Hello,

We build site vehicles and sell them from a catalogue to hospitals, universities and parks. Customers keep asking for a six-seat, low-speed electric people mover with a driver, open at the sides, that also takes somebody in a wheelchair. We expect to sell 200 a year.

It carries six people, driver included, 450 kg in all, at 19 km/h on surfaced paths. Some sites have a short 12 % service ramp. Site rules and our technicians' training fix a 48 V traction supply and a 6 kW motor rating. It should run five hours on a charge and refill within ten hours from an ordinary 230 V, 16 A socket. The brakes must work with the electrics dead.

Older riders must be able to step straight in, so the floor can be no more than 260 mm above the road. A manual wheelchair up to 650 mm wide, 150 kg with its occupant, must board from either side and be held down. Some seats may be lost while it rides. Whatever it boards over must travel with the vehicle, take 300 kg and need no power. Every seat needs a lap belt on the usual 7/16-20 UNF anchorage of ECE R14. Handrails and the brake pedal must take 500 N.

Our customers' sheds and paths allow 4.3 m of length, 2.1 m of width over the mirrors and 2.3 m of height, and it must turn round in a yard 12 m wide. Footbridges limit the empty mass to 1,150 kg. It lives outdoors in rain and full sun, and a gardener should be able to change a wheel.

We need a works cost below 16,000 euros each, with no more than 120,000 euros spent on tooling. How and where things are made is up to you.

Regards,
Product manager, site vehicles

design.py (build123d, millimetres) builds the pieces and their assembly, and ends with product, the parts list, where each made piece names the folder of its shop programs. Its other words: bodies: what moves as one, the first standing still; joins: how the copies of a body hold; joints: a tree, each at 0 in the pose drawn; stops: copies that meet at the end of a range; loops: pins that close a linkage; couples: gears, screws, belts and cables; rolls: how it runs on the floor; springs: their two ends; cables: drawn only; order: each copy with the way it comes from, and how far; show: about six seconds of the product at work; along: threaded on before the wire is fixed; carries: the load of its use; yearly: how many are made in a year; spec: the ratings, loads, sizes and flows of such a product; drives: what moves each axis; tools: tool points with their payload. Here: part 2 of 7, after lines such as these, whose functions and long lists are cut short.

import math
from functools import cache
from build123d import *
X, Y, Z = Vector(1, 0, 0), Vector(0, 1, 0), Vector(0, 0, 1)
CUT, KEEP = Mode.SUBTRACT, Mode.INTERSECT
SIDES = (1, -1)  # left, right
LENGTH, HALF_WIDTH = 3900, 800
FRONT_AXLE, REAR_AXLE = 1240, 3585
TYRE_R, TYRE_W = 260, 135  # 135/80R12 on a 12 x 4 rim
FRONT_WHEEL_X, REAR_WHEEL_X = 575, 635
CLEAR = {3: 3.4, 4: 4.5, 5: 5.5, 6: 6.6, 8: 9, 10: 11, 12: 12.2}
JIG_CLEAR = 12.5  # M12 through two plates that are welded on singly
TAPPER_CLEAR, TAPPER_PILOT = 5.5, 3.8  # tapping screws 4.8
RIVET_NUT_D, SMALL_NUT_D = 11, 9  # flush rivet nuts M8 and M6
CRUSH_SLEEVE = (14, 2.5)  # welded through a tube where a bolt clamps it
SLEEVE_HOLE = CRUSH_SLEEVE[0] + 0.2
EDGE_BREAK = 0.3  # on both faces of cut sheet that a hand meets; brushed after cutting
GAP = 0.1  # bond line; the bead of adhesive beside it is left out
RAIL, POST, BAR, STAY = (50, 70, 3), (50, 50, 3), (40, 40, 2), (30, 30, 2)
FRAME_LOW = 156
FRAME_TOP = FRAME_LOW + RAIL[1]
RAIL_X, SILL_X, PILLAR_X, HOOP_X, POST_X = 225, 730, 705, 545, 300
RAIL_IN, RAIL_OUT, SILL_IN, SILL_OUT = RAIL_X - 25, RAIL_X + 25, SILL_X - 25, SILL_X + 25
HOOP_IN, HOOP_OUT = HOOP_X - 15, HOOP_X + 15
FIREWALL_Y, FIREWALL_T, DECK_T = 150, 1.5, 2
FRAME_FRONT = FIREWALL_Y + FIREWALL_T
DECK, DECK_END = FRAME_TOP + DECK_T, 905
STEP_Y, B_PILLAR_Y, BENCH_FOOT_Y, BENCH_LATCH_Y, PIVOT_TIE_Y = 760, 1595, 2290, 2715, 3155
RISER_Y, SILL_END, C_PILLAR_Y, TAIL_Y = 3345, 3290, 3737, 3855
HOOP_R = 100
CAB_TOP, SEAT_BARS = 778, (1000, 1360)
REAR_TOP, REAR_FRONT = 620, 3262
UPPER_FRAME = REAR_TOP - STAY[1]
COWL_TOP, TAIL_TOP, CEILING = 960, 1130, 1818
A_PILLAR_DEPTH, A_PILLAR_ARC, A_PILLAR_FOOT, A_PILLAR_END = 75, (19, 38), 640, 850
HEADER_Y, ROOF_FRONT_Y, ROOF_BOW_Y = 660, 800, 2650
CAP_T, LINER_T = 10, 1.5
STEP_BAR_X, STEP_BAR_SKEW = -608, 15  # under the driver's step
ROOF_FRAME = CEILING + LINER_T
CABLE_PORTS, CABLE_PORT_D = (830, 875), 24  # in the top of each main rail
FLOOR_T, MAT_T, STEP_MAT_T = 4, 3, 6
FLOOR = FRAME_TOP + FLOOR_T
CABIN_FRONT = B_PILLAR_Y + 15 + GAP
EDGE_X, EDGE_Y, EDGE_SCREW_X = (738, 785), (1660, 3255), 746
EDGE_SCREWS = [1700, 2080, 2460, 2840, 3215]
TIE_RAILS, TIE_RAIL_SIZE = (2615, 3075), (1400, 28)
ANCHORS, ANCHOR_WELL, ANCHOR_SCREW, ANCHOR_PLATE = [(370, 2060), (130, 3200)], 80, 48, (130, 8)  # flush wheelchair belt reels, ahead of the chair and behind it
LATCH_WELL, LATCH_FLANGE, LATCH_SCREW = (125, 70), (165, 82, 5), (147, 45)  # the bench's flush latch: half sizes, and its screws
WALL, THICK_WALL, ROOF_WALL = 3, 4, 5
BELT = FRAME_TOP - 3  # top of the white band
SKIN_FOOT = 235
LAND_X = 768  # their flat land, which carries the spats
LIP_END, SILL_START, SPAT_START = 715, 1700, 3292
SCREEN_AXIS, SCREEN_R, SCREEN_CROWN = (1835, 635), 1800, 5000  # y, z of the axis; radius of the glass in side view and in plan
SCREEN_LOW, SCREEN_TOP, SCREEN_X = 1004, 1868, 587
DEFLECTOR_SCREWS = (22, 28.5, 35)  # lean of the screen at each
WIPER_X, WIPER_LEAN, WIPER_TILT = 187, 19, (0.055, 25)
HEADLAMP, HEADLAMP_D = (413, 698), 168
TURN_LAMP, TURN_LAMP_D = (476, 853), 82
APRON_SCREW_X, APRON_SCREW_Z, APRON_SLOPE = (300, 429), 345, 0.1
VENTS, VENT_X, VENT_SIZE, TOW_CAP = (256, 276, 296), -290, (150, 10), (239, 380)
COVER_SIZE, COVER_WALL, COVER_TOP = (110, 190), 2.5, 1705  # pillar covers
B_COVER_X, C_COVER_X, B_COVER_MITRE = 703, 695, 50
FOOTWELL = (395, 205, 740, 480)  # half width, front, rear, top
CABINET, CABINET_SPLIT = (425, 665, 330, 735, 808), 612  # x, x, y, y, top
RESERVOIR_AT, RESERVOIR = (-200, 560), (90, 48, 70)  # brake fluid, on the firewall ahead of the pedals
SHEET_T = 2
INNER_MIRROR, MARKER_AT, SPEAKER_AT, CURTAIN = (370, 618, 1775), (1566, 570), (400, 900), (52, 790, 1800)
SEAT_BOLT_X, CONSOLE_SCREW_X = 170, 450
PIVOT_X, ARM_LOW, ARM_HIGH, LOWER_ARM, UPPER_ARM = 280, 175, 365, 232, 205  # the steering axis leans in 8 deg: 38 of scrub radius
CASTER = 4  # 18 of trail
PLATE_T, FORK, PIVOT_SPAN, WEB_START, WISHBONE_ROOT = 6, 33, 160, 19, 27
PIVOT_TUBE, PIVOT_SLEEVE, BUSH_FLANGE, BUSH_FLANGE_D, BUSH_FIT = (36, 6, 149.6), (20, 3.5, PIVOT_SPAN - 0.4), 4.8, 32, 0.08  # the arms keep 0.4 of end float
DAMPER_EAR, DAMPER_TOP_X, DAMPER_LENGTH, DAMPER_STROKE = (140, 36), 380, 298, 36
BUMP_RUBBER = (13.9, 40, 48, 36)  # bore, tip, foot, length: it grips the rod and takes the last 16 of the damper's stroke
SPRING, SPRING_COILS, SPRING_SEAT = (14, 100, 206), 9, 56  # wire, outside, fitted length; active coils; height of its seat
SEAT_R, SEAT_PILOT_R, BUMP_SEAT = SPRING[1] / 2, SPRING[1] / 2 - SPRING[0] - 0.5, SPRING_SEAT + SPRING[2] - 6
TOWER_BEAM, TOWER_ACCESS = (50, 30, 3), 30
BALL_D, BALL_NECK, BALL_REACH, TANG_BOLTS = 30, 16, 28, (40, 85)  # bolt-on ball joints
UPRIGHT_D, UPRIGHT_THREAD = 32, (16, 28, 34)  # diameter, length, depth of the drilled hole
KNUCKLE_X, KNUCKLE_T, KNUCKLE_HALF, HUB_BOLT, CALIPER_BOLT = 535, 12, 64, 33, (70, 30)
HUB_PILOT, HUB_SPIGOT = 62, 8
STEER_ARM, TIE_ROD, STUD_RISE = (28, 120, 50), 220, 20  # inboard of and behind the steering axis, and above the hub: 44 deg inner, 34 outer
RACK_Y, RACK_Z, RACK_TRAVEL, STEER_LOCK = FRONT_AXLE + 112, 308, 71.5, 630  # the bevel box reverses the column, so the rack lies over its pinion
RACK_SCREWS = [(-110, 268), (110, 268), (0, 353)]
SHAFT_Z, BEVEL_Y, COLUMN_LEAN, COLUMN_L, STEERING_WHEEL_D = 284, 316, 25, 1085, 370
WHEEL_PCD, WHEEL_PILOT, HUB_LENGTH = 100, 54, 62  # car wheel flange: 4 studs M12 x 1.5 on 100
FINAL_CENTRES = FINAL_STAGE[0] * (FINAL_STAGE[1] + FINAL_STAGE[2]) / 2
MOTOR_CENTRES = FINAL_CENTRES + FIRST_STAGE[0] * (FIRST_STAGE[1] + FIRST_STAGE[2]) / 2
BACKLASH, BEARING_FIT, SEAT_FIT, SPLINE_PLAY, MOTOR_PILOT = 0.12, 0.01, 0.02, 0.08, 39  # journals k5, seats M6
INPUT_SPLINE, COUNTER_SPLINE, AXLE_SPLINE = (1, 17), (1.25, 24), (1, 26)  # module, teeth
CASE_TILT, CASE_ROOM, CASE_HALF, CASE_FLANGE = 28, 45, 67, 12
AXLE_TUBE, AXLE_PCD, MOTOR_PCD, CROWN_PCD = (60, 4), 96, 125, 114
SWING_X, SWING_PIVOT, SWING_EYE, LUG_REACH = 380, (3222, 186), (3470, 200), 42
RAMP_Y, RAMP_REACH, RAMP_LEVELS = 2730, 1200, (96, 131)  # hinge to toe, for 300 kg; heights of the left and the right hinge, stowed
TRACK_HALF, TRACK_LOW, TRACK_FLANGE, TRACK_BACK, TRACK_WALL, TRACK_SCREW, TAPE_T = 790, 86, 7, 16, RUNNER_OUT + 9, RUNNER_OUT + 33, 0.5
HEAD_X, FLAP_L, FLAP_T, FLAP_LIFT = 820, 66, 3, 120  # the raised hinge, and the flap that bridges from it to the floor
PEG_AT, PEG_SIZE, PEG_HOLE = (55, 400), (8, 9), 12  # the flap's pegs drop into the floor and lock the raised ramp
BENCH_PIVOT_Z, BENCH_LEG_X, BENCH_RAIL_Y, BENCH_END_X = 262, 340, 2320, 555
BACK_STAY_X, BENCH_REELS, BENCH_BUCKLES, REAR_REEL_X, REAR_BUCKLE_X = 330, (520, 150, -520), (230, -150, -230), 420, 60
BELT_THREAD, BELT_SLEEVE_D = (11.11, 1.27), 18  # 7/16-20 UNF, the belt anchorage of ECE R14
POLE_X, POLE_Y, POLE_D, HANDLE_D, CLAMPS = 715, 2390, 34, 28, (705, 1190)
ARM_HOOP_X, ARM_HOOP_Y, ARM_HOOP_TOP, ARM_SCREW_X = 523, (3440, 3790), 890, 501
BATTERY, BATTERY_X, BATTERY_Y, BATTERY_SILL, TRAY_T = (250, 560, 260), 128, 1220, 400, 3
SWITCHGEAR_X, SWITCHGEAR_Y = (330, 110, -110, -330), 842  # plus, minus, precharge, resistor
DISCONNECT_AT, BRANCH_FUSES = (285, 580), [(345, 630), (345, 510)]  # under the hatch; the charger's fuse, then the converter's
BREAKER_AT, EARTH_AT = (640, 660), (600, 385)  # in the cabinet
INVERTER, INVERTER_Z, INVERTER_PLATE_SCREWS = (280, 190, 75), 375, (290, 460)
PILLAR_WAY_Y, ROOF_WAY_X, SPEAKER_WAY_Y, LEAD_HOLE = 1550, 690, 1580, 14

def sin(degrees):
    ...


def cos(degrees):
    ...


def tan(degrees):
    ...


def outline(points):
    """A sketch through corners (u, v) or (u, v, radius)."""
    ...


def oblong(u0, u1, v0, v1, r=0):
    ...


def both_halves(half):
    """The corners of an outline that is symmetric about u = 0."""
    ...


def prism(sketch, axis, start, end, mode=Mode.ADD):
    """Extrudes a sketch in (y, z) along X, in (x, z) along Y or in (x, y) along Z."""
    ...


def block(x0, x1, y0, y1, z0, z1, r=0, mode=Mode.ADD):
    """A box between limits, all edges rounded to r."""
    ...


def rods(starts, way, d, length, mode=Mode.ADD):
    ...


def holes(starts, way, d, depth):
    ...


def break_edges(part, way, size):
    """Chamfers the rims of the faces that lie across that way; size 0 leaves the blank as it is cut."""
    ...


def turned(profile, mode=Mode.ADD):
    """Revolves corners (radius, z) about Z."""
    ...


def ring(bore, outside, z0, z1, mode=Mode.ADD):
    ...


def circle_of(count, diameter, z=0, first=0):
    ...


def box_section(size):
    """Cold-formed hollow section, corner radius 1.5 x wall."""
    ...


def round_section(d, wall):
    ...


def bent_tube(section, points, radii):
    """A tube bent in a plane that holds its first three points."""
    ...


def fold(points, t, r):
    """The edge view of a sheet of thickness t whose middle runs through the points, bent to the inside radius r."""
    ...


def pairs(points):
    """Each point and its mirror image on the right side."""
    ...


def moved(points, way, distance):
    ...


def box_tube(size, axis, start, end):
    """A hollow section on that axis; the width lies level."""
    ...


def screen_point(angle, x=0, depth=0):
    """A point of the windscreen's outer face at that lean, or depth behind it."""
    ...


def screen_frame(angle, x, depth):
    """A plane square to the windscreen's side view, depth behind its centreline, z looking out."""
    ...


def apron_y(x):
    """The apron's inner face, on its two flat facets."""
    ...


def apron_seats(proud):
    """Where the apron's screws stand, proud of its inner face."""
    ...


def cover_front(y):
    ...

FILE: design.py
def band_section():
    """The white band's profile, in (outward from its seat, z)."""
    out = HALF_WIDTH - SILL_OUT - GAP
    return Face(outline([(0, FRAME_LOW + 1), (out - 6, FRAME_LOW + 1, 14), (out, 190, 150), (out - 3, BELT, 12), (0, BELT)]).outer_wire(),
                [outline([(2, FRAME_LOW + 3, 1), (out - 7.7, FRAME_LOW + 3, 12), (out - 2, 190, 148), (out - 4.8, BELT - 2, 10), (2, BELT - 2, 1)]).outer_wire()])


def make_band(length):
    with BuildPart() as part:
        prism(band_section(), "Y", -length / 2, length / 2)
    return part.part


def cover_section(grow=0):
    w, d = COVER_SIZE[0] / 2 + grow, COVER_SIZE[1] / 2 + grow
    return oblong(-w, w, -d, d, 24 + grow)


def cover_profile():
    return Face(cover_section().outer_wire(), [cover_section(-COVER_WALL).outer_wire()])


B_COVER_FOOT, C_COVER_FOOT = SKIN_FOOT + COVER_SIZE[1] / 2 * tan(B_COVER_MITRE), UPPER_FRAME + 24


def make_pillar_cover(foot, mitre=0):
    """The middle pillar's cover is mitred to clear the steered wheel."""
    with BuildPart() as part:
        prism(cover_profile(), "Z", foot - 150, COVER_TOP)
        split(bisect_by=Plane(origin=(0, 0, foot), z_dir=(0, sin(mitre), cos(mitre))))
        if mitre:  # for the leads of the side marker and the receiver
            holes([(-COVER_SIZE[0] / 2, PILLAR_WAY_Y - cover_front(B_PILLAR_Y) - COVER_SIZE[1] / 2, MARKER_AT[1])], X, LEAD_HOLE, COVER_SIZE[0])
    return part.part


HEAD_HEIGHT = CEILING - COVER_TOP - 2 * GAP


def head_body(inset):
    """Flares from the cover to the roof lining; the form runs on at both ends."""
    w, d = COVER_SIZE[0] / 2 - inset, COVER_SIZE[1] / 2 - inset
    with BuildPart() as part:
        loft([Pos(0, 0, share * HEAD_HEIGHT) * oblong(-w - flare, w + 6.5 * share, -d - flare, d + flare, 24 - inset) for share, flare in ((-0.125, 0), (0.5, 5), (1.125, 26.5))], ruled=True)
        fillet(part.faces().sort_by(Axis.Z)[0].edges(), 10 - inset)
    return part.part


def make_pillar_head():
    with BuildPart() as part:
        add(head_body(0))
        add(head_body(WALL), mode=CUT)
        block(-200, 200, -200, 200, 0, HEAD_HEIGHT, mode=KEEP)
    return part.part


# ---------------------------------------------------------------- Frame, floor and roof frame
def make_tube(size, axis, start, end, pilots=(), way=-Z, d=TAPPER_PILOT, depth=4):
    """A plain length of hollow section, with like holes in one wall."""
    with BuildPart() as part:
        box_tube(size, axis, start, end)
        if pilots:
            holes(pilots, way, d, depth)
    return part.part


def make_main_rail():
    top = RAIL[1] / 2
    with BuildPart() as part:
        box_tube(RAIL, "Y", FRAME_FRONT + RAIL[0], RISER_Y + RAIL[1] / 2)
        holes([(0, y, top) for y in CABLE_PORTS], -Z, CABLE_PORT_D, 4)
        holes([(0, y, top) for y in TIE_RAILS], -Z, SMALL_NUT_D, 4)
        holes([(0, RAMP_Y + side * TRACK_SCREW, -top) for side in SIDES], Z, SMALL_NUT_D, 4)
    return part.part


def make_rail_guard():
    """Keeps cables and hoses off the sawn end of a main rail."""
    w, h, wall = RAIL
    inset = lambda k, r: oblong(k - w / 2, w / 2 - k, k - h / 2, h / 2 - k, r)
    with BuildPart() as part:
        prism(inset(0, 1.5 * wall), "Y", 0, 3)
        prism(inset(wall - 0.1, wall / 2), "Y", -12, 0)
        prism(inset(wall + 2, 2), "Y", -12, 3, CUT)
    return part.part


def make_sill_rail(side):
    top = RAIL[1] / 2
    with BuildPart() as part:
        box_tube(RAIL, "Y", B_PILLAR_Y - RAIL[0] / 2, SILL_END)
        holes([(side * (EDGE_SCREW_X - SILL_X), y, top) for y in EDGE_SCREWS], -Z, SMALL_NUT_D, 4)
        holes([(side * (POLE_X - SILL_X), POLE_Y, top)], -Z, RIVET_NUT_D, 5)
        holes([(0, RAMP_Y + end * TRACK_SCREW, -top) for end in SIDES], Z, SMALL_NUT_D, 4)
    return part.part


BENCH_FOOT_BOLTS = [BENCH_LEG_X + side * 52 for side in SIDES]
LATCH_SCREWS = pairs([(LATCH_SCREW[0], BENCH_LATCH_Y + end * LATCH_SCREW[1], FLOOR) for end in SIDES])
STAY_FEET, REAR_BELTS = pairs([(BACK_STAY_X, C_PILLAR_Y, REAR_TOP)]), pairs([(x, C_PILLAR_Y, REAR_TOP) for x in (REAR_REEL_X, REAR_BUCKLE_X)])
ARM_SCREWS = pairs([(ARM_SCREW_X, y, REAR_TOP) for y in (SWING_EYE[0], C_PILLAR_Y)])
STAY_HEADS = pairs([(BACK_STAY_X, TAIL_Y - 15, TAIL_TOP)])
HOOP_SCREWS_CAB = pairs([(HOOP_X, y, CAB_TOP) for y in (900, 1470)])
HOOP_SCREWS_REAR = pairs([(HOOP_X, y, REAR_TOP) for y in (3540, 3680)])
PARTITION_SCREWS = pairs([(HOOP_X, B_PILLAR_Y + 15, z) for z in (300, 630)])


def make_outrigger(rivet_nuts=()):
    return make_tube(RAIL, "X", RAIL_OUT, SILL_IN, [(x, 0, RAIL[1] / 2) for x in rivet_nuts], d=RIVET_NUT_D)


def make_cross_tie():
    return make_tube(RAIL, "X", -RAIL_IN, RAIL_IN)


def make_front_member():
    return make_tube(RAIL, "X", -HOOP_OUT, HOOP_OUT)


STEP_BAR_ENDS = (FRAME_FRONT + RAIL[0], STEP_Y - RAIL[0] / 2)
STEP_BAR_L = (STEP_BAR_ENDS[1] - STEP_BAR_ENDS[0]) / cos(STEP_BAR_SKEW)


def make_step_bar():
    across_it = Vector(cos(STEP_BAR_SKEW), -sin(STEP_BAR_SKEW), 0)
    with BuildPart() as part:
        box_tube(BAR, "X", -STEP_BAR_L / 2 - 20, STEP_BAR_L / 2 + 20)
        for end in SIDES:
            split(bisect_by=Plane(origin=X * end * STEP_BAR_L / 2, z_dir=-across_it * end))
    return part.part


def make_anchor_plate(start, end, reels):
    """Ties wheelchair belts into the rails at both its ends."""
    width, t = ANCHOR_PLATE
    with BuildPart() as part:
        prism(oblong(start, end, -width / 2, width / 2), "Z", -t, 0)
        for x in reels:
            holes([(x, 0, 0)], -Z, ANCHOR_WELL, t)
            holes(feet(x, 0, ANCHOR_SCREW, 0, 0), -Z, 6, t)
    return part.part


def make_front_anchor_plate():
    return make_anchor_plate(RAIL_OUT, SILL_IN, [ANCHORS[0][0]])


def make_rear_anchor_plate():
    return make_anchor_plate(-RAIL_IN, RAIL_IN, [side * ANCHORS[1][0] for side in SIDES])


def make_latch_plate():
    """Welded to a main rail and two cross ties."""
    (x, y), t = LATCH_WELL, ANCHOR_PLATE[1]
    with BuildPart() as part:
        prism(oblong(x, RAIL_IN, -y, y), "Z", -t, 0)
        holes(feet(LATCH_SCREW[0], 0, 0, LATCH_SCREW[1], 0), -Z, 8, t)
    return part.part


def make_top_rail():
    return make_tube(RAIL, "Y", RISER_Y - RAIL[1] / 2, C_PILLAR_Y - POST[0] / 2)


def make_rear_member():
    return make_tube(POST, "X", -SILL_X, SILL_X)


def make_spring_outrigger():
    return make_tube(POST, "X", RAIL_OUT, HOOP_OUT)


def make_front_post():
    return make_tube(BAR, "Z", FRAME_TOP, COWL_TOP - BAR[1])


def make_cowl():
    return make_tube(BAR, "X", -HOOP_IN, HOOP_IN)


def make_tail_post():
    return make_tube(STAY, "Z", FRAME_LOW, TAIL_TOP)


def make_pillar(foot):
    return make_tube(POST, "Z", foot, CEILING - CAP_T)


def make_pillar_cap():
    with BuildPart() as part:
        prism(oblong(-24, 24, -24, 24, 4), "Z", -CAP_T, 0)
        holes([(0, 0, 0)], -Z, 10, CAP_T)
    return part.part


def cab_hoop_path():
    z = CAB_TOP - 15
    return [(0, STEP_Y, DECK), (0, STEP_Y, z), (0, B_PILLAR_Y, z), (0, B_PILLAR_Y, FRAME_TOP)], [HOOP_R, HOOP_R]


def make_cab_hoop():
    with BuildPart() as part:
        bent_tube(box_section(STAY), *cab_hoop_path())
        holes([(0, *p[1:]) for p in HOOP_SCREWS_CAB[::2]], -Z, TAPPER_PILOT, 3)
        holes([(0, *p[1:]) for p in PARTITION_SCREWS[::2]], -Y, TAPPER_PILOT, 3)
    return part.part


def rear_hoop_path():
    y, z = REAR_FRONT + 15, REAR_TOP - 15
    return [(0, y, FLOOR + 2), (0, y, z), (0, TAIL_Y - STAY[0], z)], [HOOP_R]


def make_rear_hoop():
    with BuildPart() as part:
        bent_tube(box_section(STAY), *rear_hoop_path())
        holes([(0, *p[1:]) for p in HOOP_SCREWS_REAR[::2]], -Z, RIVET_NUT_D, 3)
    return part.part


def screen_pillar_path():
    first, last = A_PILLAR_ARC
    r, y, z = SCREEN_R - A_PILLAR_DEPTH, FRAME_FRONT + 15, CEILING - 15
    a, b = screen_point(first, 0, A_PILLAR_DEPTH), screen_point(last, 0, A_PILLAR_DEPTH)
    apex = screen_point((first + last) / 2, 0, SCREEN_R - r / cos((last - first) / 2))
    return [(0, y, A_PILLAR_FOOT), (0, y, a.Z - (a.Y - y) / tan(first)), tuple(apex), (0, b.Y + (z - b.Z) * tan(last), z), (0, A_PILLAR_END, z)], [HOOP_R, r, HOOP_R]


MIRROR_FOOT_Z = (965, 1025)


def make_screen_pillar():
    with BuildPart() as part:
        bent_tube(box_section(STAY), *screen_pillar_path())
        for seat in (screen_frame(angle, 0, A_PILLAR_DEPTH + 16) for angle in DEFLECTOR_SCREWS):
            holes([seat.origin], seat.z_dir, TAPPER_PILOT, 4)
        holes([(0, FRAME_FRONT + 30, z) for z in MIRROR_FOOT_Z], -Y, SMALL_NUT_D, 3)
        holes([(0, ROOF_FRONT_Y, CEILING)], -Z, RIVET_NUT_D, 3)
    return part.part


def make_seat_bar():
    with BuildPart() as part:
        box_tube(STAY, "X", -HOOP_IN, HOOP_IN)
        holes(pairs([(SEAT_BOLT_X, 0, 15)]), -Z, SLEEVE_HOLE, 30)
        holes(pairs([(CONSOLE_SCREW_X, 0, 15)]), -Z, TAPPER_PILOT, 3)
    return part.part


def make_cross_bar(rivet_nuts=()):
    return make_tube(STAY, "X", -HOOP_IN, HOOP_IN, [(p[0], 0, 15) for p in rivet_nuts], d=RIVET_NUT_D, depth=3)


def make_anchor_bar():
    with BuildPart() as part:
        add(make_cross_bar(STAY_FEET + ARM_SCREWS[2:]))
        holes([(x, 0, 15) for x, *_ in REAR_BELTS], -Z, BELT_SLEEVE_D + 0.25, STAY[1])
    return part.part


def make_riser():
    return make_tube(RAIL, "Z", FRAME_TOP, UPPER_FRAME - RAIL[1], [(0, -RAIL[1] / 2, z) for z in INVERTER_PLATE_SCREWS], Y, SMALL_NUT_D)


def lamp_screws(lamp, spread):
    return pairs([(lamp[0], FIREWALL_Y, lamp[1] + side * spread) for side in SIDES])


HEADLAMP_SCREWS, TURN_LAMP_SCREWS = lamp_screws(HEADLAMP, 55), lamp_screws(TURN_LAMP, 25)
HORN_AT, WIPER_LEAD_Z = (VENT_X + 70, FIREWALL_Y, 280), 440
FIREWALL_WAYS = [*pairs([(x, FIREWALL_Y, z) for x, z in (HEADLAMP, TURN_LAMP)]), Vector(HORN_AT) + X * 25, (0, FIREWALL_Y, WIPER_LEAD_Z)]
RESERVOIR_SCREWS = [(RESERVOIR_AT[0] + side * (RESERVOIR[0] / 2 + 10), FRAME_FRONT, RESERVOIR_AT[1] + RESERVOIR[2] / 2) for side in SIDES]
WIPER_FEET = [(WIPER_X + side * 22, FIREWALL_Y, z) for z in (COWL_TOP - 65, COWL_TOP + 22) for side in SIDES]


def make_firewall(edge_break=EDGE_BREAK):
    with BuildPart() as part:
        prism(outline(both_halves([(500, SKIN_FOOT + 1), (500, 440, 30), (591, 550, 60), (591, SCREEN_LOW - 4, 5)])), "Y", FIREWALL_Y, FRAME_FRONT)
        break_edges(part, Y, edge_break)
        holes([*HEADLAMP_SCREWS, *TURN_LAMP_SCREWS, HORN_AT], Y, CLEAR[5], FIREWALL_T)
        holes(FIREWALL_WAYS, Y, LEAD_HOLE, FIREWALL_T)
        holes(WIPER_FEET, Y, TAPPER_PILOT, FIREWALL_T)
        holes(RESERVOIR_SCREWS, -Y, TAPPER_PILOT, FIREWALL_T)
        holes([(x, FIREWALL_Y, 520) for x in (-150, 0, 150)], Y, 60, FIREWALL_T)  # vents the nose
    return part.part


def make_apron_bracket():
    inner, outer = APRON_SCREW_X[0] - 30, APRON_SCREW_X[1] + 26
    with BuildPart() as part:
        prism(fold([(inner, FIREWALL_Y), (inner, apron_y(inner) + 1.11), (outer, apron_y(outer) + 1.11), (outer, FIREWALL_Y)], 2, 2), "Z", -18, 18)
        for seat in apron_seats(0)[::2]:
            holes([seat.origin - Z * APRON_SCREW_Z], -seat.z_dir, TAPPER_PILOT, 4)
    return part.part


def feet(x, y, dx, dy, z=DECK):
    return [(x + side * dx, y + side * dy, z) for side in SIDES]


FOOTWELL_SCREWS = pairs([(FOOTWELL[0] + 13, y, DECK) for y in (260, 680)])
BEVEL_BOLTS = [(side * 30, BEVEL_Y + end * 30, FRAME_TOP) for side in SIDES for end in SIDES]
SWITCHGEAR_FEET = [p for place in (*((x, SWITCHGEAR_Y) for x in SWITCHGEAR_X), DISCONNECT_AT, *BRANCH_FUSES) for p in feet(*place, 0, 45)]
CHARGER_AT, CONVERTER_AT, FUSE_BOX_AT, AUX_BATTERY_AT = (485, 532), (-305, 580), (-120, 580), (120, 580)
CABINET_FEET = feet(*CHARGER_AT, 0, 170, DECK + SHEET_T) + feet(*BREAKER_AT, 0, 45, DECK + SHEET_T)
RAIL_WAYS = pairs([(RAIL_X, y, DECK) for y in CABLE_PORTS])
SMALL_FEET = [p for x, y in (CONVERTER_AT, FUSE_BOX_AT, AUX_BATTERY_AT) for p in feet(x, y, 0, 105)]


def deck_plan():
    return outline(both_halves([(0, 2, 5000), (592, 44, 116), (791, LIP_END), (LAND_X - 4, LIP_END), (LAND_X - 4, DECK_END, 10)]))


def make_front_deck():
    with BuildPart() as part:
        prism(deck_plan(), "Z", FRAME_TOP, DECK)
        holes([*FOOTWELL_SCREWS, *SWITCHGEAR_FEET, *SMALL_FEET, *CABINET_FEET], -Z, TAPPER_PILOT, 5)
        holes(BEVEL_BOLTS, Z, CLEAR[8], DECK_T)
        holes(RAIL_WAYS, -Z, CABLE_PORT_D, DECK_T)
        holes([(*EARTH_AT, DECK)], -Z, 6, DECK_T)
        for x in (POST_X, -POST_X):
            prism(oblong(x - 26, x + 26, FRAME_FRONT - 6, FRAME_FRONT + 46, 4), "Z", FRAME_TOP, DECK, CUT)
    return part.part


def make_step_mat():
    x0, x1, y0, y1, _ = CABINET
    with BuildPart() as part:
        prism(deck_plan(), "Z", DECK + GAP, DECK + GAP + STEP_MAT_T)
        prism(outline([(-424, 140, 5), (424, 140, 5), (424, y0 - 2), (x1 + 2, y0 - 2, 3), (x1 + 2, y1 + 3, 3), (HOOP_OUT + 12, y1 + 3), (HOOP_OUT + 12, 1000), (-HOOP_OUT - 12, 1000), (-HOOP_OUT - 12, y1 + 3), (-424, y1 + 3)]),
              "Z", DECK, SKIN_FOOT, CUT)
    return part.part


RAIL_FIXINGS, EDGE_FIXINGS = pairs([(RAIL_X, y, FLOOR) for y in TIE_RAILS]), pairs([(EDGE_SCREW_X, y, FLOOR) for y in EDGE_SCREWS])
PEG_SEATS = pairs([(HEAD_X - PEG_AT[0], RAMP_Y + end * PEG_AT[1], FLOOR) for end in SIDES])
POLE_FEET, ANCHOR_FIXINGS = pairs([(POLE_X, POLE_Y, FLOOR)]), [p for x, y in pairs(ANCHORS) for p in feet(x, y, ANCHOR_SCREW, 0, FLOOR)]


def round_the_latch(x, y, r):
    return oblong(-x, x, BENCH_LATCH_Y - y, BENCH_LATCH_Y + y, r)


def floor_holes():
    holes(PEG_SEATS, -Z, PEG_HOLE, FLOOR_T)
    holes(RAIL_FIXINGS + EDGE_FIXINGS + ANCHOR_FIXINGS, -Z, CLEAR[6], FLOOR_T)
    holes(pairs([(x, BENCH_FOOT_Y, FLOOR) for x in BENCH_FOOT_BOLTS]) + LATCH_SCREWS + POLE_FEET, -Z, CLEAR[8], FLOOR_T)
    prism(round_the_latch(*LATCH_WELL, 6), "Z", FRAME_TOP, FLOOR, CUT)
    holes(pairs([(x, y, FLOOR) for x, y in ANCHORS]), -Z, ANCHOR_WELL, FLOOR_T)


def make_front_floor(edge_break=EDGE_BREAK):
    pillar = B_PILLAR_Y + 32
    with BuildPart() as part:
        prism(outline(both_halves([(PILLAR_X - 32, CABIN_FRONT + 7), (PILLAR_X - 32, pillar), (SILL_OUT, pillar), (EDGE_X[1], EDGE_Y[0]), (EDGE_X[1], BENCH_LATCH_Y - 0.5)])), "Z", FRAME_TOP, FLOOR)
        break_edges(part, Z, edge_break)
        floor_holes()
    return part.part


def make_rear_floor(edge_break=EDGE_BREAK):
    with BuildPart() as part:
        prism(outline(both_halves([(EDGE_X[1], BENCH_LATCH_Y + 0.5), (EDGE_X[1], SILL_END, 10)])), "Z", FRAME_TOP, FLOOR)
        break_edges(part, Z, edge_break)
        floor_holes()
    return part.part


def make_mat(front, rear):
    """Grey non-slip sheet, with recesses for all that is bolted to the floor."""
    with BuildPart() as part:
        prism(oblong(1 - EDGE_X[0], EDGE_X[0] - 1, front, rear, 4), "Z", FLOOR + GAP, FLOOR + GAP + MAT_T)
        holes(pairs([(*ANCHORS[0], FLOOR)]), Z, 118, 5)
        cuts = [oblong(x - 78, x + 78, BENCH_FOOT_Y - 28, BENCH_FOOT_Y + 28, 12) for x in (BENCH_LEG_X, -BENCH_LEG_X)]
        cuts += [oblong(x - 40, x + 40, POLE_Y - 28, POLE_Y + 28, 20) for x in (POLE_X + 12, -POLE_X - 12)]
        cuts += [round_the_latch(LATCH_FLANGE[0] + 1, LATCH_FLANGE[1] + 3, 16), oblong(-RAIL_IN, RAIL_IN, ANCHORS[1][1] - 62, REAR_FRONT + 20, 12)]
        cuts += [oblong(-TIE_RAIL_SIZE[0] / 2 - 2, TIE_RAIL_SIZE[0] / 2 + 2, TIE_RAILS[1] - 16, TIE_RAILS[1] + 16, 3)]
        for cut in cuts:
            prism(cut, "Z", FLOOR, FLOOR + 5, CUT)
    return part.part


def make_edge_strip(edge_break=EDGE_BREAK):
    half = (EDGE_X[1] - EDGE_X[0]) / 2
    with BuildPart() as part:
        prism(oblong(-half, half, *EDGE_Y, 6), "Z", -MAT_T / 2, MAT_T / 2)
        break_edges(part, Z, edge_break)
        holes([(EDGE_SCREW_X - EDGE_X[0] - half, y, -MAT_T / 2) for y in EDGE_SCREWS], Z, CLEAR[6], MAT_T)
        holes([(x - EDGE_X[0] - half, y, -MAT_T / 2) for x, y, _ in PEG_SEATS[::2]], Z, PEG_HOLE, MAT_T)
    return part.part


def make_tie_rail():
    length, width = TIE_RAIL_SIZE
    with BuildPart() as part:
        prism(oblong(-length / 2, length / 2, -width / 2, width / 2, 4), "Z", 0, 5)
        for x in (RAIL_X, -RAIL_X):
            with Locations((x, 0, 5)):
                CounterSinkHole(CLEAR[6] / 2, 6.72, 5, 90)
    return part.part


ROOF_BOLTS_MAIN = pairs([(PILLAR_X, y, ROOF_FRAME + BAR[2]) for y in (B_PILLAR_Y, C_PILLAR_Y)])
ROOF_BOLTS_FRONT = pairs([(HOOP_X, ROOF_FRONT_Y, ROOF_FRAME + BAR[2])])
HEAD_HOLE = 18  # a roof screw's head goes through the upper wall and clamps the lower one


def make_roof_rail(side):
    with BuildPart() as part:
        box_tube(BAR, "Y", B_PILLAR_Y - 25, C_PILLAR_Y + 22)
        holes([(0, y, 20) for y in (B_PILLAR_Y, C_PILLAR_Y)], -Z, HEAD_HOLE, 3)
        holes([(0, y, -20) for y in (B_PILLAR_Y, C_PILLAR_Y)], Z, CLEAR[10], 3)
        holes([(side * (POLE_X - PILLAR_X), POLE_Y, -20)], Z, RIVET_NUT_D, 3)
    return part.part


def make_roof_front_rail():
    with BuildPart() as part:
        box_tube(BAR, "Y", ROOF_FRONT_Y - 20, B_PILLAR_Y - 20)
        holes([(0, ROOF_FRONT_Y, 20)], -Z, HEAD_HOLE, 3)
        holes([(0, ROOF_FRONT_Y, -20)], Z, CLEAR[8], 3)
    return part.part


def make_roof_bow(rail_x):
    return make_tube(BAR, "X", BAR[0] / 2 - rail_x, rail_x - BAR[0] / 2)


LINER_PLAN = [(0, 621, 3000), (596, 632, 60), (696, 900, 900), (756, 1250, 2500), (768, 1700, 6000), (767, 3250, 6000), (752, 3842, 110), (0, 3860, 9000)]


def make_roof_liner(front, rear, edge_break=EDGE_BREAK):
    with BuildPart() as part:
        prism(outline(both_halves(LINER_PLAN)), "Z", CEILING, ROOF_FRAME)
        block(-900, 900, front + 0.5, rear - 0.5, CEILING, ROOF_FRAME, mode=KEEP)
        break_edges(part, Z, edge_break)
        holes(moved(ROOF_BOLTS_MAIN + ROOF_BOLTS_FRONT, -Z, BAR[2]), -Z, 12, LINER_T)
        holes(pairs([(POLE_X, POLE_Y, CEILING)]), Z, CLEAR[8], LINER_T)
        holes([(-ROOF_WAY_X, PILLAR_WAY_Y, CEILING)], Z, LEAD_HOLE, LINER_T)  # the receiver's lead
    return part.part


# ---------------------------------------------------------------- Front suspension, steering, hubs and brakes
DAMPER_FOOT = (PIVOT_X + DAMPER_EAR[0], ARM_HIGH + DAMPER_EAR[1])
DAMPER_HEAD = (DAMPER_TOP_X, DAMPER_FOOT[1] + math.sqrt(DAMPER_LENGTH**2 - (DAMPER_FOOT[0] - DAMPER_TOP_X) ** 2))
KNUCKLE = Plane(origin=(0, FRONT_AXLE, TYRE_R), x_dir=X, z_dir=(0, sin(CASTER), cos(CASTER)))
LOWER_BALL, UPPER_BALL = (Vector(PIVOT_X + arm, FRONT_AXLE + (z - TYRE_R) * tan(CASTER), z) for arm, z in ((LOWER_ARM, ARM_LOW), (UPPER_ARM, ARM_HIGH)))
STEER_AXIS, UPRIGHT_L = (UPPER_BALL - LOWER_BALL).normalized(), (UPPER_BALL - LOWER_BALL).length - 2 * BALL_REACH
BULKHEAD_REAR, TOWER_FOOT = FRONT_AXLE + PIVOT_SPAN / 2 + PLATE_T, DAMPER_HEAD[1] + LUG_REACH


def axis_x(height):
    """Where the steering axis passes, at that height above the hub."""
    return LOWER_BALL.X + (UPPER_ARM - LOWER_ARM) * (TYRE_R + height * cos(CASTER) - ARM_LOW) / (ARM_HIGH - ARM_LOW)


OUTER_BALL = KNUCKLE.from_local_coords((axis_x(STEER_ARM[2] - STUD_RISE) - STEER_ARM[0], STEER_ARM[1], STEER_ARM[2] - STUD_RISE))
RACK_DROP = Vector(0, RACK_Y, RACK_Z) - KNUCKLE.z_dir * (KNUCKLE_T / 2 + STUD_RISE)
INNER_BALL = RACK_DROP + X * (OUTER_BALL.X - math.sqrt(TIE_ROD**2 - (OUTER_BALL.Y - RACK_DROP.Y) ** 2 - (OUTER_BALL.Z - RACK_DROP.Z) ** 2))


def make_bulkhead(edge_break=EDGE_BREAK):
    """Carries both wishbones and the damper; its window is the battery bay."""
    edge = [(RAIL_IN, FRAME_LOW + 4), (RAIL_IN, FRAME_TOP), (RAIL_OUT, FRAME_TOP), (RAIL_OUT, ARM_LOW - 24), (PIVOT_X + 24, ARM_LOW - 24, 20), (PIVOT_X + 24, 215, 20), (250, 252, 10), (232, 258, 15), (232, 314, 15),
            (PIVOT_X + 32, 338, 20), (PIVOT_X + 40, 470, 100), (DAMPER_TOP_X + 36, 660, 40), (DAMPER_TOP_X + 36, round(TOWER_FOOT) + TOWER_BEAM[1] + 4, 10)]
    with BuildPart() as part:
        prism(outline(both_halves(edge)), "Y", 0, PLATE_T)
        prism(oblong(-266, 266, BATTERY_SILL, 735, 5), "Y", 0, PLATE_T, CUT)
        break_edges(part, Y, edge_break)
        holes(pairs([(PIVOT_X, 0, ARM_LOW), (PIVOT_X, 0, ARM_HIGH)]), Y, JIG_CLEAR, PLATE_T)
        holes(pairs([(DAMPER_HEAD[0], 0, DAMPER_HEAD[1])]), Y, TOWER_ACCESS, PLATE_T)  # for the damper's bolt and a socket
        holes([(0, 0, SHAFT_Z)], Y, 76, PLATE_T)
        holes([(x, 0, z) for x, z in RACK_SCREWS], Y, CLEAR[8], PLATE_T)
        holes(pairs([(125, 0, 225), (165, 0, 350)]), Y, 60, PLATE_T)
    return part.part


def make_tower_web():
    """Stands on a main rail and joins the bulkheads, against the pull of the brakes."""
    with BuildPart() as part:
        prism(oblong(-PIVOT_SPAN / 2, PIVOT_SPAN / 2, FRAME_TOP, BATTERY_SILL - 12), "X", -PLATE_T / 2, PLATE_T / 2)
    return part.part


def make_round_tube(d, wall, length):
    with BuildPart() as part:
        prism(round_section(d, wall), "Z", -length / 2, length / 2)
    return part.part


def make_tower_beam():
    """Joins the bulkheads over a damper, whose fork hangs from it."""
    return make_tube(TOWER_BEAM, "Y", -PIVOT_SPAN / 2, PIVOT_SPAN / 2)


def make_pivot_sleeve():
    """The bolt clamps it between the plates, and the bushes turn on it."""
    return make_round_tube(*PIVOT_SLEEVE)


def make_crush_sleeve():
    return make_round_tube(*CRUSH_SLEEVE, STAY[0])


def make_bush(tube, fit, flange_d):
    bore, seat, flange = PIVOT_SLEEVE[0] / 2 + 0.12, tube[0] / 2 - tube[1] + fit / 2, flange_d / 2
    with BuildPart() as part:
        turned([(bore, BUSH_FLANGE), (flange, BUSH_FLANGE), (flange, 0), (seat, 0), (seat, -34), (seat - 0.8, -35), (bore, -35)])
    return part.part


def make_wishbone_plate(arm, ear=False):
    (x, z), end, r = DAMPER_EAR, arm - TANG_BOLTS[0] + 15, WISHBONE_ROOT
    top = [(end, 16, 10), (x + 14, z + 18, 16), (x - 14, z + 18, 16), (x - 75, 24, 60)] if ear else [(end, 16, 14)]
    with BuildPart() as part:
        prism(outline([(-r, -r, r - 2), (end, -16, 14), *top, (-r, r, r - 2)]), "Y", -PLATE_T / 2, PLATE_T / 2)
        holes([(0, -3, 0)], Y, PIVOT_TUBE[0] + 0.2, PLATE_T)
        holes([*((arm - bolt, -3, 0) for bolt in TANG_BOLTS), *[(x, -3, z)][:ear]], Y, JIG_CLEAR, PLATE_T)
    return part.part


def make_web(length):
    with BuildPart() as part:
        prism(oblong(0, length, -FORK / 2, FORK / 2), "Z", -2, 2)
    return part.part


def make_upright():
    """Tapped M16 x 1.5 at both ends, for the ball joints, whose studs are tightened against its faces."""
    d, length, depth = UPRIGHT_THREAD
    with BuildPart() as part:
        Cylinder(UPRIGHT_D / 2, UPRIGHT_L)
        for side in SIDES:
            holes([(0, 0, side * UPRIGHT_L / 2)], -Z * side, d, length)
            holes([(0, 0, side * UPRIGHT_L / 2)], -Z * side, d - 1.5, depth)
    return part.part


def eye(z):
    rods([(0, -FORK / 2 + 0.2, z)], Y, 30, FORK - 0.4)


def make_ball_joint():
    """The socket, whose tang is bolted into a wishbone's fork. The gaiter is left out"""
    end = TANG_BOLTS[1] + 15
    with BuildPart() as part:
        turned([(0, -20), (22, -20, 10), (22, 5), (0, 5)])
        prism(outline([(-end, -12, 5), (-10, -12), (-10, 5), (-26, 5), (-32, 12), (-end, 12, 5)]), "Y", 0.2 - FORK / 2, FORK / 2 - 0.2)
        Sphere(BALL_D / 2 + 0.1, mode=CUT)
        holes([(-x, -20, 0) for x in TANG_BOLTS], Y, CLEAR[12], 40)
    return part.part


def make_joint_stud():
    r = UPRIGHT_THREAD[0] / 2
    with BuildPart() as part:
        Sphere(BALL_D / 2)
        turned([(0, 0), (BALL_NECK / 2, 0), (BALL_NECK / 2, 17), (12, 21), (12, BALL_REACH), (r, BALL_REACH), (r, BALL_REACH + 23), (r - 1, BALL_REACH + 24), (0, BALL_REACH + 24)])
        hexagon(27, 21, BALL_REACH)
    return part.part


HUB_BOLTS = [(u * HUB_BOLT, v * HUB_BOLT, 0) for u in SIDES for v in SIDES]
CALIPER_BOLTS = [(-CALIPER_BOLT[0], side * CALIPER_BOLT[1], 0) for side in SIDES]


def make_knuckle_plate():
    with BuildPart() as part:
        prism(outline([(52, -KNUCKLE_HALF, 10), (52, KNUCKLE_HALF, 10), (-30, KNUCKLE_HALF, 30), (-88, 48, 16), (-88, -48, 16), (-30, -KNUCKLE_HALF, 30)]), "Z", -KNUCKLE_T, 0)
        holes([(0, 0, 0)], -Z, HUB_PILOT + 0.2, KNUCKLE_T)
        holes(HUB_BOLTS + CALIPER_BOLTS, -Z, CLEAR[10], KNUCKLE_T)
    return part.part


def upright_half():
    """Half the upright's width in a level cut."""
    return UPRIGHT_D / 2 / math.sqrt(1 - STEER_AXIS.X**2)


def make_knuckle_web():
    """Joins the leaning upright to the knuckle plate. This piece and the steering arm are drawn in the knuckle's own frame."""
    low, high = -48, KNUCKLE_HALF
    with BuildPart() as part:
        prism(outline([(KNUCKLE_X, low), (KNUCKLE_X, high), *((axis_x(z) + upright_half(), z) for z in (high, low))]), "Y", -KNUCKLE_T / 2, KNUCKLE_T / 2)
    return part.part


def make_steering_arm():
    """Its root is welded to the upright, the web and the knuckle plate."""
    (x, y, _), post, r = KNUCKLE.to_local_coords(OUTER_BALL), axis_x(STEER_ARM[2] + KNUCKLE_T / 2), upright_half() + 0.9
    with BuildPart() as part:
        prism(outline([(KNUCKLE_X, KNUCKLE_T / 2), (KNUCKLE_X, 50), (x + 20, y - 20, 40), (x + 20, y + 20, 18), (x - 20, y + 20, 18), (post - 30, KNUCKLE_T / 2)]), "Z", -KNUCKLE_T / 2, KNUCKLE_T / 2)
        holes([(post, 0, -KNUCKLE_T / 2)], Z, 2 * r, KNUCKLE_T)
        holes([(x, y, -KNUCKLE_T / 2)], Z, CLEAR[12], KNUCKLE_T)
    return part.part

def make_ball_stud():
    with BuildPart() as part:
        turned([(0, -25), (6, -25), (6, 0), (10, 0), (10, 2), (6, 6), (6, STUD_RISE), (0, STUD_RISE)])
        with Locations((0, 0, STUD_RISE)):
            Sphere(11)
    return part.part


def hexagon(across_flats, z0, z1, mode=Mode.ADD):
    prism(outline([p[:2] for p in circle_of(6, across_flats / cos(30))]), "Z", z0, z1, mode)


def make_tie_rod():
    """Two ball sockets on a rod with threaded ends and jam nuts, which set the toe."""
    with BuildPart() as part:
        rods([(0, 0, 0)], X, 14, TIE_ROD)
        for x, way in ((0, X), (TIE_ROD, -X)):
            rods([(x, 0, 0)], way, 15.5, 45)
            extrude(Plane(origin=X * x + way * 45, z_dir=way) * outline([p[:2] for p in circle_of(6, 22)]), amount=7)
            rods([(x, 0, -4)], Z, 31, 18)
        for x in (0, TIE_ROD):
            with Locations((x, 0, 0)):
                Sphere(11.1, mode=CUT)
    return part.part


RACK_HALF = INNER_BALL.X - 22 - RACK_TRAVEL


def make_rack_housing():
    """In the vehicle's coordinates; the bellows close its ends."""
    folds = [(RACK_HALF - 4 - 6 * k, 24 - 6 * (k % 2)) for k in range(9)]
    with BuildPart() as part:
        revolve(Plane(origin=(0, RACK_Y, RACK_Z)) * outline(both_halves([(RACK_HALF, 11.1), (RACK_HALF, 16), *folds, (folds[-1][0] - 4, 21)])), Axis((0, RACK_Y, RACK_Z), X))
        prism(outline(both_halves([(130, 250, 16), (130, 284, 16), (70, 323, 20), (20, 371, 16)])), "Y", BULKHEAD_REAR, BULKHEAD_REAR + 8)
        rods([(0, BULKHEAD_REAR, SHAFT_Z)], Y, 50, 58)
        holes([(-200, RACK_Y, RACK_Z)], X, 22.2, 400)
        holes([(0, BULKHEAD_REAR, SHAFT_Z)], Y, 17.2, 8)
        holes([(0, BULKHEAD_REAR + 8, SHAFT_Z)], Y, 25.2, 42)
        holes([(x, BULKHEAD_REAR, z) for x, z in RACK_SCREWS], Y, CLEAR[8], 20)
    return part.part


def make_rack():
    x = INNER_BALL.X
    with BuildPart() as part:
        rods([(22 - x, 0, 0)], X, 22, 2 * x - 44)
        for side in SIDES:
            prism(oblong(side * x - 22, side * x + 22, -17, 17, 4), "Z", -KNUCKLE_T / 2, KNUCKLE_T / 2)
        holes(pairs([(x, 0, -KNUCKLE_T / 2)]), Z, CLEAR[12], KNUCKLE_T)
    return part.part


def d_end(z0, z1, play=0, mode=Mode.ADD, place=Location()):
    """A steering shaft's end: 17 across, with two flats."""
    r = 8.5 + play
    end = Solid.make_cylinder(r, z1 - z0, Plane.XY.offset(z0)) & Solid.make_box(14 + 2 * play, 20, z1 - z0, Plane((-7 - play, -10, z0)))
    add(place * end, mode=mode)


def make_steering_pinion():
    with BuildPart() as part:
        turned([(0, -49.8), (12.5, -49.8), (12.5, -8.2), (8.5, -8.2), (8.5, 12), (0, 12)])
        d_end(12, 38)
    return part.part


SHAFT_FRONT, SHAFT_REAR = BEVEL_Y + 55, BULKHEAD_REAR - 12


def make_steering_shaft():
    """With a universal joint at each end."""
    length = SHAFT_REAR - SHAFT_FRONT
    yoke = [(15, 0), (15, 32), (20, 38), (20, 72), (15, 78), (10, 95)]
    with BuildPart() as part:
        turned([(0, 0), *yoke, *((r, length - z) for r, z in yoke[::-1]), (0, length)])
        for z in (55, length - 55):
            rods([(-23, 0, z)], X, 15, 46)
            rods([(0, -23, z)], Y, 15, 46)
        d_end(0, 26, 0.02, CUT)
        d_end(length - 26, length, 0.02, CUT)
    return part.part


COLUMN = Plane(origin=(0, BEVEL_Y, SHAFT_Z), x_dir=X, z_dir=(0, sin(COLUMN_LEAN), cos(COLUMN_LEAN)))


def make_bevel_box():
    with BuildPart() as part:
        prism(oblong(-42, 42, BEVEL_Y - 42, BEVEL_Y + 42, 10), "Z", DECK, SHAFT_Z + 25)
        rods([COLUMN.origin], COLUMN.z_dir, 56, 70)
        rods([COLUMN.origin], Y, 46, 52)
        for way, out in ((COLUMN.z_dir, 70), (Y, 52)):
            holes([COLUMN.origin + way * 14], way, 17.2, out)
            holes([COLUMN.origin + way * 14], way, 17.2 + 8, 16)
        add(Solid.make_sphere(24, Plane(COLUMN.origin)), mode=CUT)
        holes(moved(BEVEL_BOLTS, Z, DECK_T), Z, 8, 20)
    return part.part


def make_bevel_shaft(out):
    """A shaft of the bevel box with its mitre wheel; z from the cone's apex."""
    with BuildPart() as part:
        turned([(0, 14.2), (8.6, 14.2), (12.5, 20.4), (12.5, 29.8), (8.5, 29.8), (8.5, out), (0, out)])
        d_end(out, out + 26)
    return part.part


COLUMN_CLAMP, PANEL_T, PANEL_OFFSET = 700, 8, 32  # along the column; the instrument panel lies ahead of it
COLUMN_BOLTS = [(side * 42, -PANEL_OFFSET, COLUMN_CLAMP + 60 + end * 28) for side in SIDES for end in SIDES]
SWITCHES = [(x, -PANEL_OFFSET, 885) for x in (-150, -100, 150)]  # key, direction, emergency stop
DISPLAY_AT = (0, -PANEL_OFFSET, 965)


def make_column_jacket():
    with BuildPart() as part:
        turned([(10.1, 330), (22, 330), (22, COLUMN_L - 160), (27, COLUMN_L - 150), (27, COLUMN_L - 42), (10.1, COLUMN_L - 42)])
        block(-56, 56, -PANEL_OFFSET, 6 - PANEL_OFFSET, COLUMN_CLAMP + 18, COLUMN_CLAMP + 102)
        block(-16, 16, -PANEL_OFFSET, -14, COLUMN_CLAMP + 18, COLUMN_CLAMP + 102)
        rods([(-150, 0, COLUMN_L - 85)], X, 14, 126)  # indicator and wiper stalk
        holes(COLUMN_BOLTS, Y, CLEAR[8], 6)
    return part.part


def make_column_shaft():
    with BuildPart() as part:
        turned([(0, 73), (15, 73), (15, 110), (10, 120), (10, 320), (15, 320), (15, 329.8), (10, 329.8), (10, COLUMN_L - 41.8), (15, COLUMN_L - 41.8), (15, COLUMN_L - 35), (0, COLUMN_L - 35)])
        d_end(COLUMN_L - 35, COLUMN_L - 11)
        rods([(0, 0, COLUMN_L - 11)], Z, 14, 12)
        d_end(73, 99, 0.02, CUT)
    return part.part


def make_steering_wheel():
    r = STEERING_WHEEL_D / 2 - 15
    with BuildPart() as part:
        turned([(r + u * 15, 40 + v * 15, 13.5) for u, v in ((-1, -1), (1, -1), (1, 1), (-1, 1))])
        turned([(0, -35), (32, -35), (52, -5), (52, 20, 8), (0, 20)])
        for angle in (0, 90, 180):
            extrude(Rot(0, 0, angle) * (Plane.XZ * outline([(30, -12), (r - 30, 31), (r, 33), (r, 46), (r - 32, 45), (30, 10)])), amount=18, both=True)
        holes([(0, 0, -10)], Z, 38, 40)
        d_end(-35, -10, 0.02, CUT)
    return part.part


def make_instrument_panel():
    with BuildPart() as part:
        prism(outline(both_halves([(65, COLUMN_CLAMP - 25, 10), (65, 800, 30), (180, 840, 20), (180, 930, 20), (100, 1010, 20)])), "Y", -PANEL_OFFSET - PANEL_T, -PANEL_OFFSET)
        holes(COLUMN_BOLTS, -Y, 8, PANEL_T)
        holes(SWITCHES + [DISPLAY_AT], -Y, 22.3, PANEL_T)
        holes(pairs([(60, *DISPLAY_AT[1:])]), -Y, CLEAR[5], PANEL_T)
    return part.part


def make_column_stay():
    face = COLUMN.from_local_coords((0, -PANEL_OFFSET - PANEL_T, 0))
    with BuildPart() as part:
        box_tube(BAR, "Y", FRAME_FRONT + BAR[0], 700)
        split(bisect_by=Plane(origin=face - Z * (COWL_TOP - 20), z_dir=-COLUMN.y_dir))
    return part.part


def make_damper_body():
    with BuildPart() as part:
        turned([(0, 0), (11, 0), (11, 22), (24, 34), (24, 200), (0, 200)])
        eye(0)
        holes([(0, -20, 0)], Y, 12.1, 40)
        holes([(0, 0, 125 - DAMPER_STROKE - 7)], Z, 40, 2 * DAMPER_STROKE + 14)
        holes([(0, 0, 150)], Z, 14.1, 50)
    return part.part


def make_damper_rod():
    """With its piston and upper spring seat."""
    seat = SPRING_SEAT + SPRING[2]
    with BuildPart() as part:
        turned([(0, 118), (19.9, 118), (19.9, 132), (7, 132), (7, BUMP_SEAT), (SEAT_PILOT_R, BUMP_SEAT), (SEAT_PILOT_R, seat), (SEAT_R, seat), (SEAT_R, seat + 4),
                (11, seat + 10), (11, DAMPER_LENGTH), (0, DAMPER_LENGTH)])
        eye(DAMPER_LENGTH)
        holes([(0, -20, DAMPER_LENGTH)], Y, 12.1, 40)
    return part.part


def make_bump_rubber():
    """On the damper's rod, under the upper spring seat."""
    bore, tip, foot, length = BUMP_RUBBER
    with BuildPart() as part:
        turned([(bore / 2, -length), (tip / 2, -length, 4), (foot / 2, 0), (bore / 2, 0)])
    return part.part


def make_spring_seat():
    with BuildPart() as part:
        turned([(24, -12), (34, -12), (SEAT_R, -5), (SEAT_R, 0), (SEAT_PILOT_R, 0), (SEAT_PILOT_R, 6), (24, 6)])
    return part.part


def make_road_spring():
    wire, outside, fitted = SPRING
    with BuildPart() as part:
        ring(outside - 2 * wire, outside, 0, fitted)
    return part.part


def teeth_outline(module, count, thinner=BACKLASH, grow=0):
    """Involute teeth of 20 deg, one of them on +x."""
    pitch = module * count / 2
    base, root, tip = pitch * cos(20), pitch - 1.25 * module + grow, pitch + module + grow
    involute = lambda r: math.degrees(math.tan(a := math.acos(min(1, base / r))) - a)
    half = lambda r: math.degrees((math.pi * module / 4 - thinner / 2 + grow) / pitch) + involute(pitch) - involute(r)
    point = lambda r, angle: Vector(r * cos(angle), r * sin(angle))
    start, edges = max(base, root), []
    flank = (start, start + 0.4 * (tip - start), tip)
    for middle in (360 * k / count for k in range(count)):
        for side in (-1, 1):
            edges.append(Edge.make_three_point_arc(*(point(r, middle + side * half(r)) for r in flank)))
            if root < start:
                edges.append(Edge.make_line(*(point(r, middle + side * half(start)) for r in (root, start))))
        edges.append(Edge.make_line(point(tip, middle - half(tip)), point(tip, middle + half(tip))))
        edges.append(Edge.make_line(point(root, middle + half(start)), point(root, middle + 360 / count - half(start))))
    face = Face(Wire(edges))
    return face if face.normal_at().Z > 0 else -face


def splined_bore(spline, z0, z1):
    prism(teeth_outline(*spline, grow=SPLINE_PLAY), "Z", z0, z1, CUT)


WHEEL_STUDS = circle_of(4, WHEEL_PCD, HUB_LENGTH, 45)


def make_hub_carrier():
    """The outer ring of a sealed double-row hub unit; z runs outboard from its flange."""
    with BuildPart() as part:
        prism(oblong(-44, 44, -44, 44, 11), "Z", 0, 13)
        ring(0, 74, 13, 48)
        turned([(0, 0), (HUB_PILOT / 2 - 0.02, 0), (HUB_PILOT / 2 - 0.02, 1 - HUB_SPIGOT), (HUB_PILOT / 2 - 1, -HUB_SPIGOT), (0, -HUB_SPIGOT)])
        turned([(0, -HUB_SPIGOT), (26, -HUB_SPIGOT), (26, 8), (23.05, 8), (23.05, 48), (0, 48)], CUT)
        holes(HUB_BOLTS, Z, 10, 13)
    return part.part


def make_hub():
    pilot = WHEEL_PILOT / 2 - 0.05
    with BuildPart() as part:
        turned([(0, 2), (25.5, 2), (25.5, 7.9), (23, 7.9), (23, 48.1), (30, 48.1), (30, 52), (64, 52), (64, HUB_LENGTH), (pilot, HUB_LENGTH), (pilot, 76), (23, 76), (23, 58), (0, 58)])
        rods(WHEEL_STUDS, Z, 12, 26)
        splined_bore(AXLE_SPLINE, 0, 60)
    return part.part


def make_brake_disc():
    with BuildPart() as part:
        turned([(WHEEL_PILOT / 2, 0), (66, 0), (66, -31), (112, -31), (112, -21), (72, -21), (72, 6), (WHEEL_PILOT / 2, 6)])
        holes(moved(WHEEL_STUDS, -Z, HUB_LENGTH), Z, 13, 6)
    return part.part


def make_caliper():
    with BuildPart() as part:
        revolve(Rot(0, 0, 158) * (Plane.XZ * outline([(78, 0), (132, 0, 6), (132, 58, 10), (80, 58, 4), (80, 41.3), (114, 41.3), (114, 30.7), (78, 30.7)])), Axis.Z, 44)
        prism(oblong(-84, -56, -42, 42, 10), "Z", 0, 16)
        holes(CALIPER_BOLTS, Z, 10, 16)
    return part.part


def make_brake_drum():
    with BuildPart() as part:
        turned([(WHEEL_PILOT / 2, 0), (90, 0), (90, -56), (101, -56), (101, -48), (98, -46), (98, 6, 8), (WHEEL_PILOT / 2, 6)])
        holes(moved(WHEEL_STUDS, -Z, HUB_LENGTH), Z, 13, 6)
    return part.part


BACKPLATE_T = 3


def make_drum_brake():
    """Backplate with two shoes and the wheel cylinder."""
    with BuildPart() as part:
        ring(HUB_PILOT + 0.2, 204, -BACKPLATE_T, 0)
        for first in (112, -68):
            revolve(Rot(0, 0, first) * (Plane.XZ * outline([(68, 0), (74, 0), (74, 12), (89.7, 12), (89.7, 46), (83, 46), (83, 30), (68, 30)])), Axis.Z, 136)
        block(-24, 24, 56, 82, 0, 36)
        holes(HUB_BOLTS, -Z, CLEAR[10], BACKPLATE_T)
    return part.part


WHEEL_SEAT = HUB_LENGTH + 6
WHEEL_INSET = KNUCKLE_X + KNUCKLE_T + WHEEL_SEAT - FRONT_WHEEL_X  # ET 40


def make_rim():
    outer = [(167, -57), (167, -51), (152.4, -51), (152.4, -32), (143, -22), (143, 22), (152.4, 32), (152.4, 51), (167, 51), (167, 57)]
    inner = [(149, 57), (149, 40), (136, 45), (110, 51), (72, WHEEL_INSET + 5), (WHEEL_PILOT / 2, WHEEL_INSET + 5), (WHEEL_PILOT / 2, WHEEL_INSET), (74, WHEEL_INSET), (110, 46), (134, 40), (147, 33),
             (140, 23), (140, -23), (149, -33), (149, -57)]
    with BuildPart() as part:
        turned(outer + inner)
        holes(circle_of(4, WHEEL_PCD, 0, 45), Z, 13, 60)
        holes(circle_of(8, 190), Z, 26, 60)
    return part.part


def make_tyre():
    w = TYRE_W / 2
    tread = [p for z in (-33, -11, 11, 33) for p in ((TYRE_R, z - 3), (TYRE_R - 6, z - 2), (TYRE_R - 6, z + 2), (TYRE_R, z + 3))]
    with BuildPart() as part:
        turned([(152.4, -51), (168, -51), (200, -w - 3, 40), (TYRE_R, 4 - w, 24), *tread, (TYRE_R, w - 4, 24), (200, w + 3, 40), (168, 51), (152.4, 51),
                (152.4, 40), (200, w - 6, 30), (TYRE_R - 14, w - 12, 16), (TYRE_R - 14, 12 - w, 16), (200, 6 - w, 30), (152.4, -40)])
    return part.part


# ---------------------------------------------------------------- Transaxle: z along the axle to the left, x toward the motor
TRANSAXLE = Plane(origin=(0, REAR_AXLE, TYRE_R), z_dir=X, x_dir=(0, cos(CASE_TILT), sin(CASE_TILT)))
SHAFT_CENTRES = {"axle": 0, "counter": FINAL_CENTRES, "input": MOTOR_CENTRES}
AXLE_BOLTS, MOTOR_BOLTS = circle_of(4, AXLE_PCD, CASE_HALF, 45), moved(circle_of(4, MOTOR_PCD, CASE_HALF, 45), X, MOTOR_CENTRES)
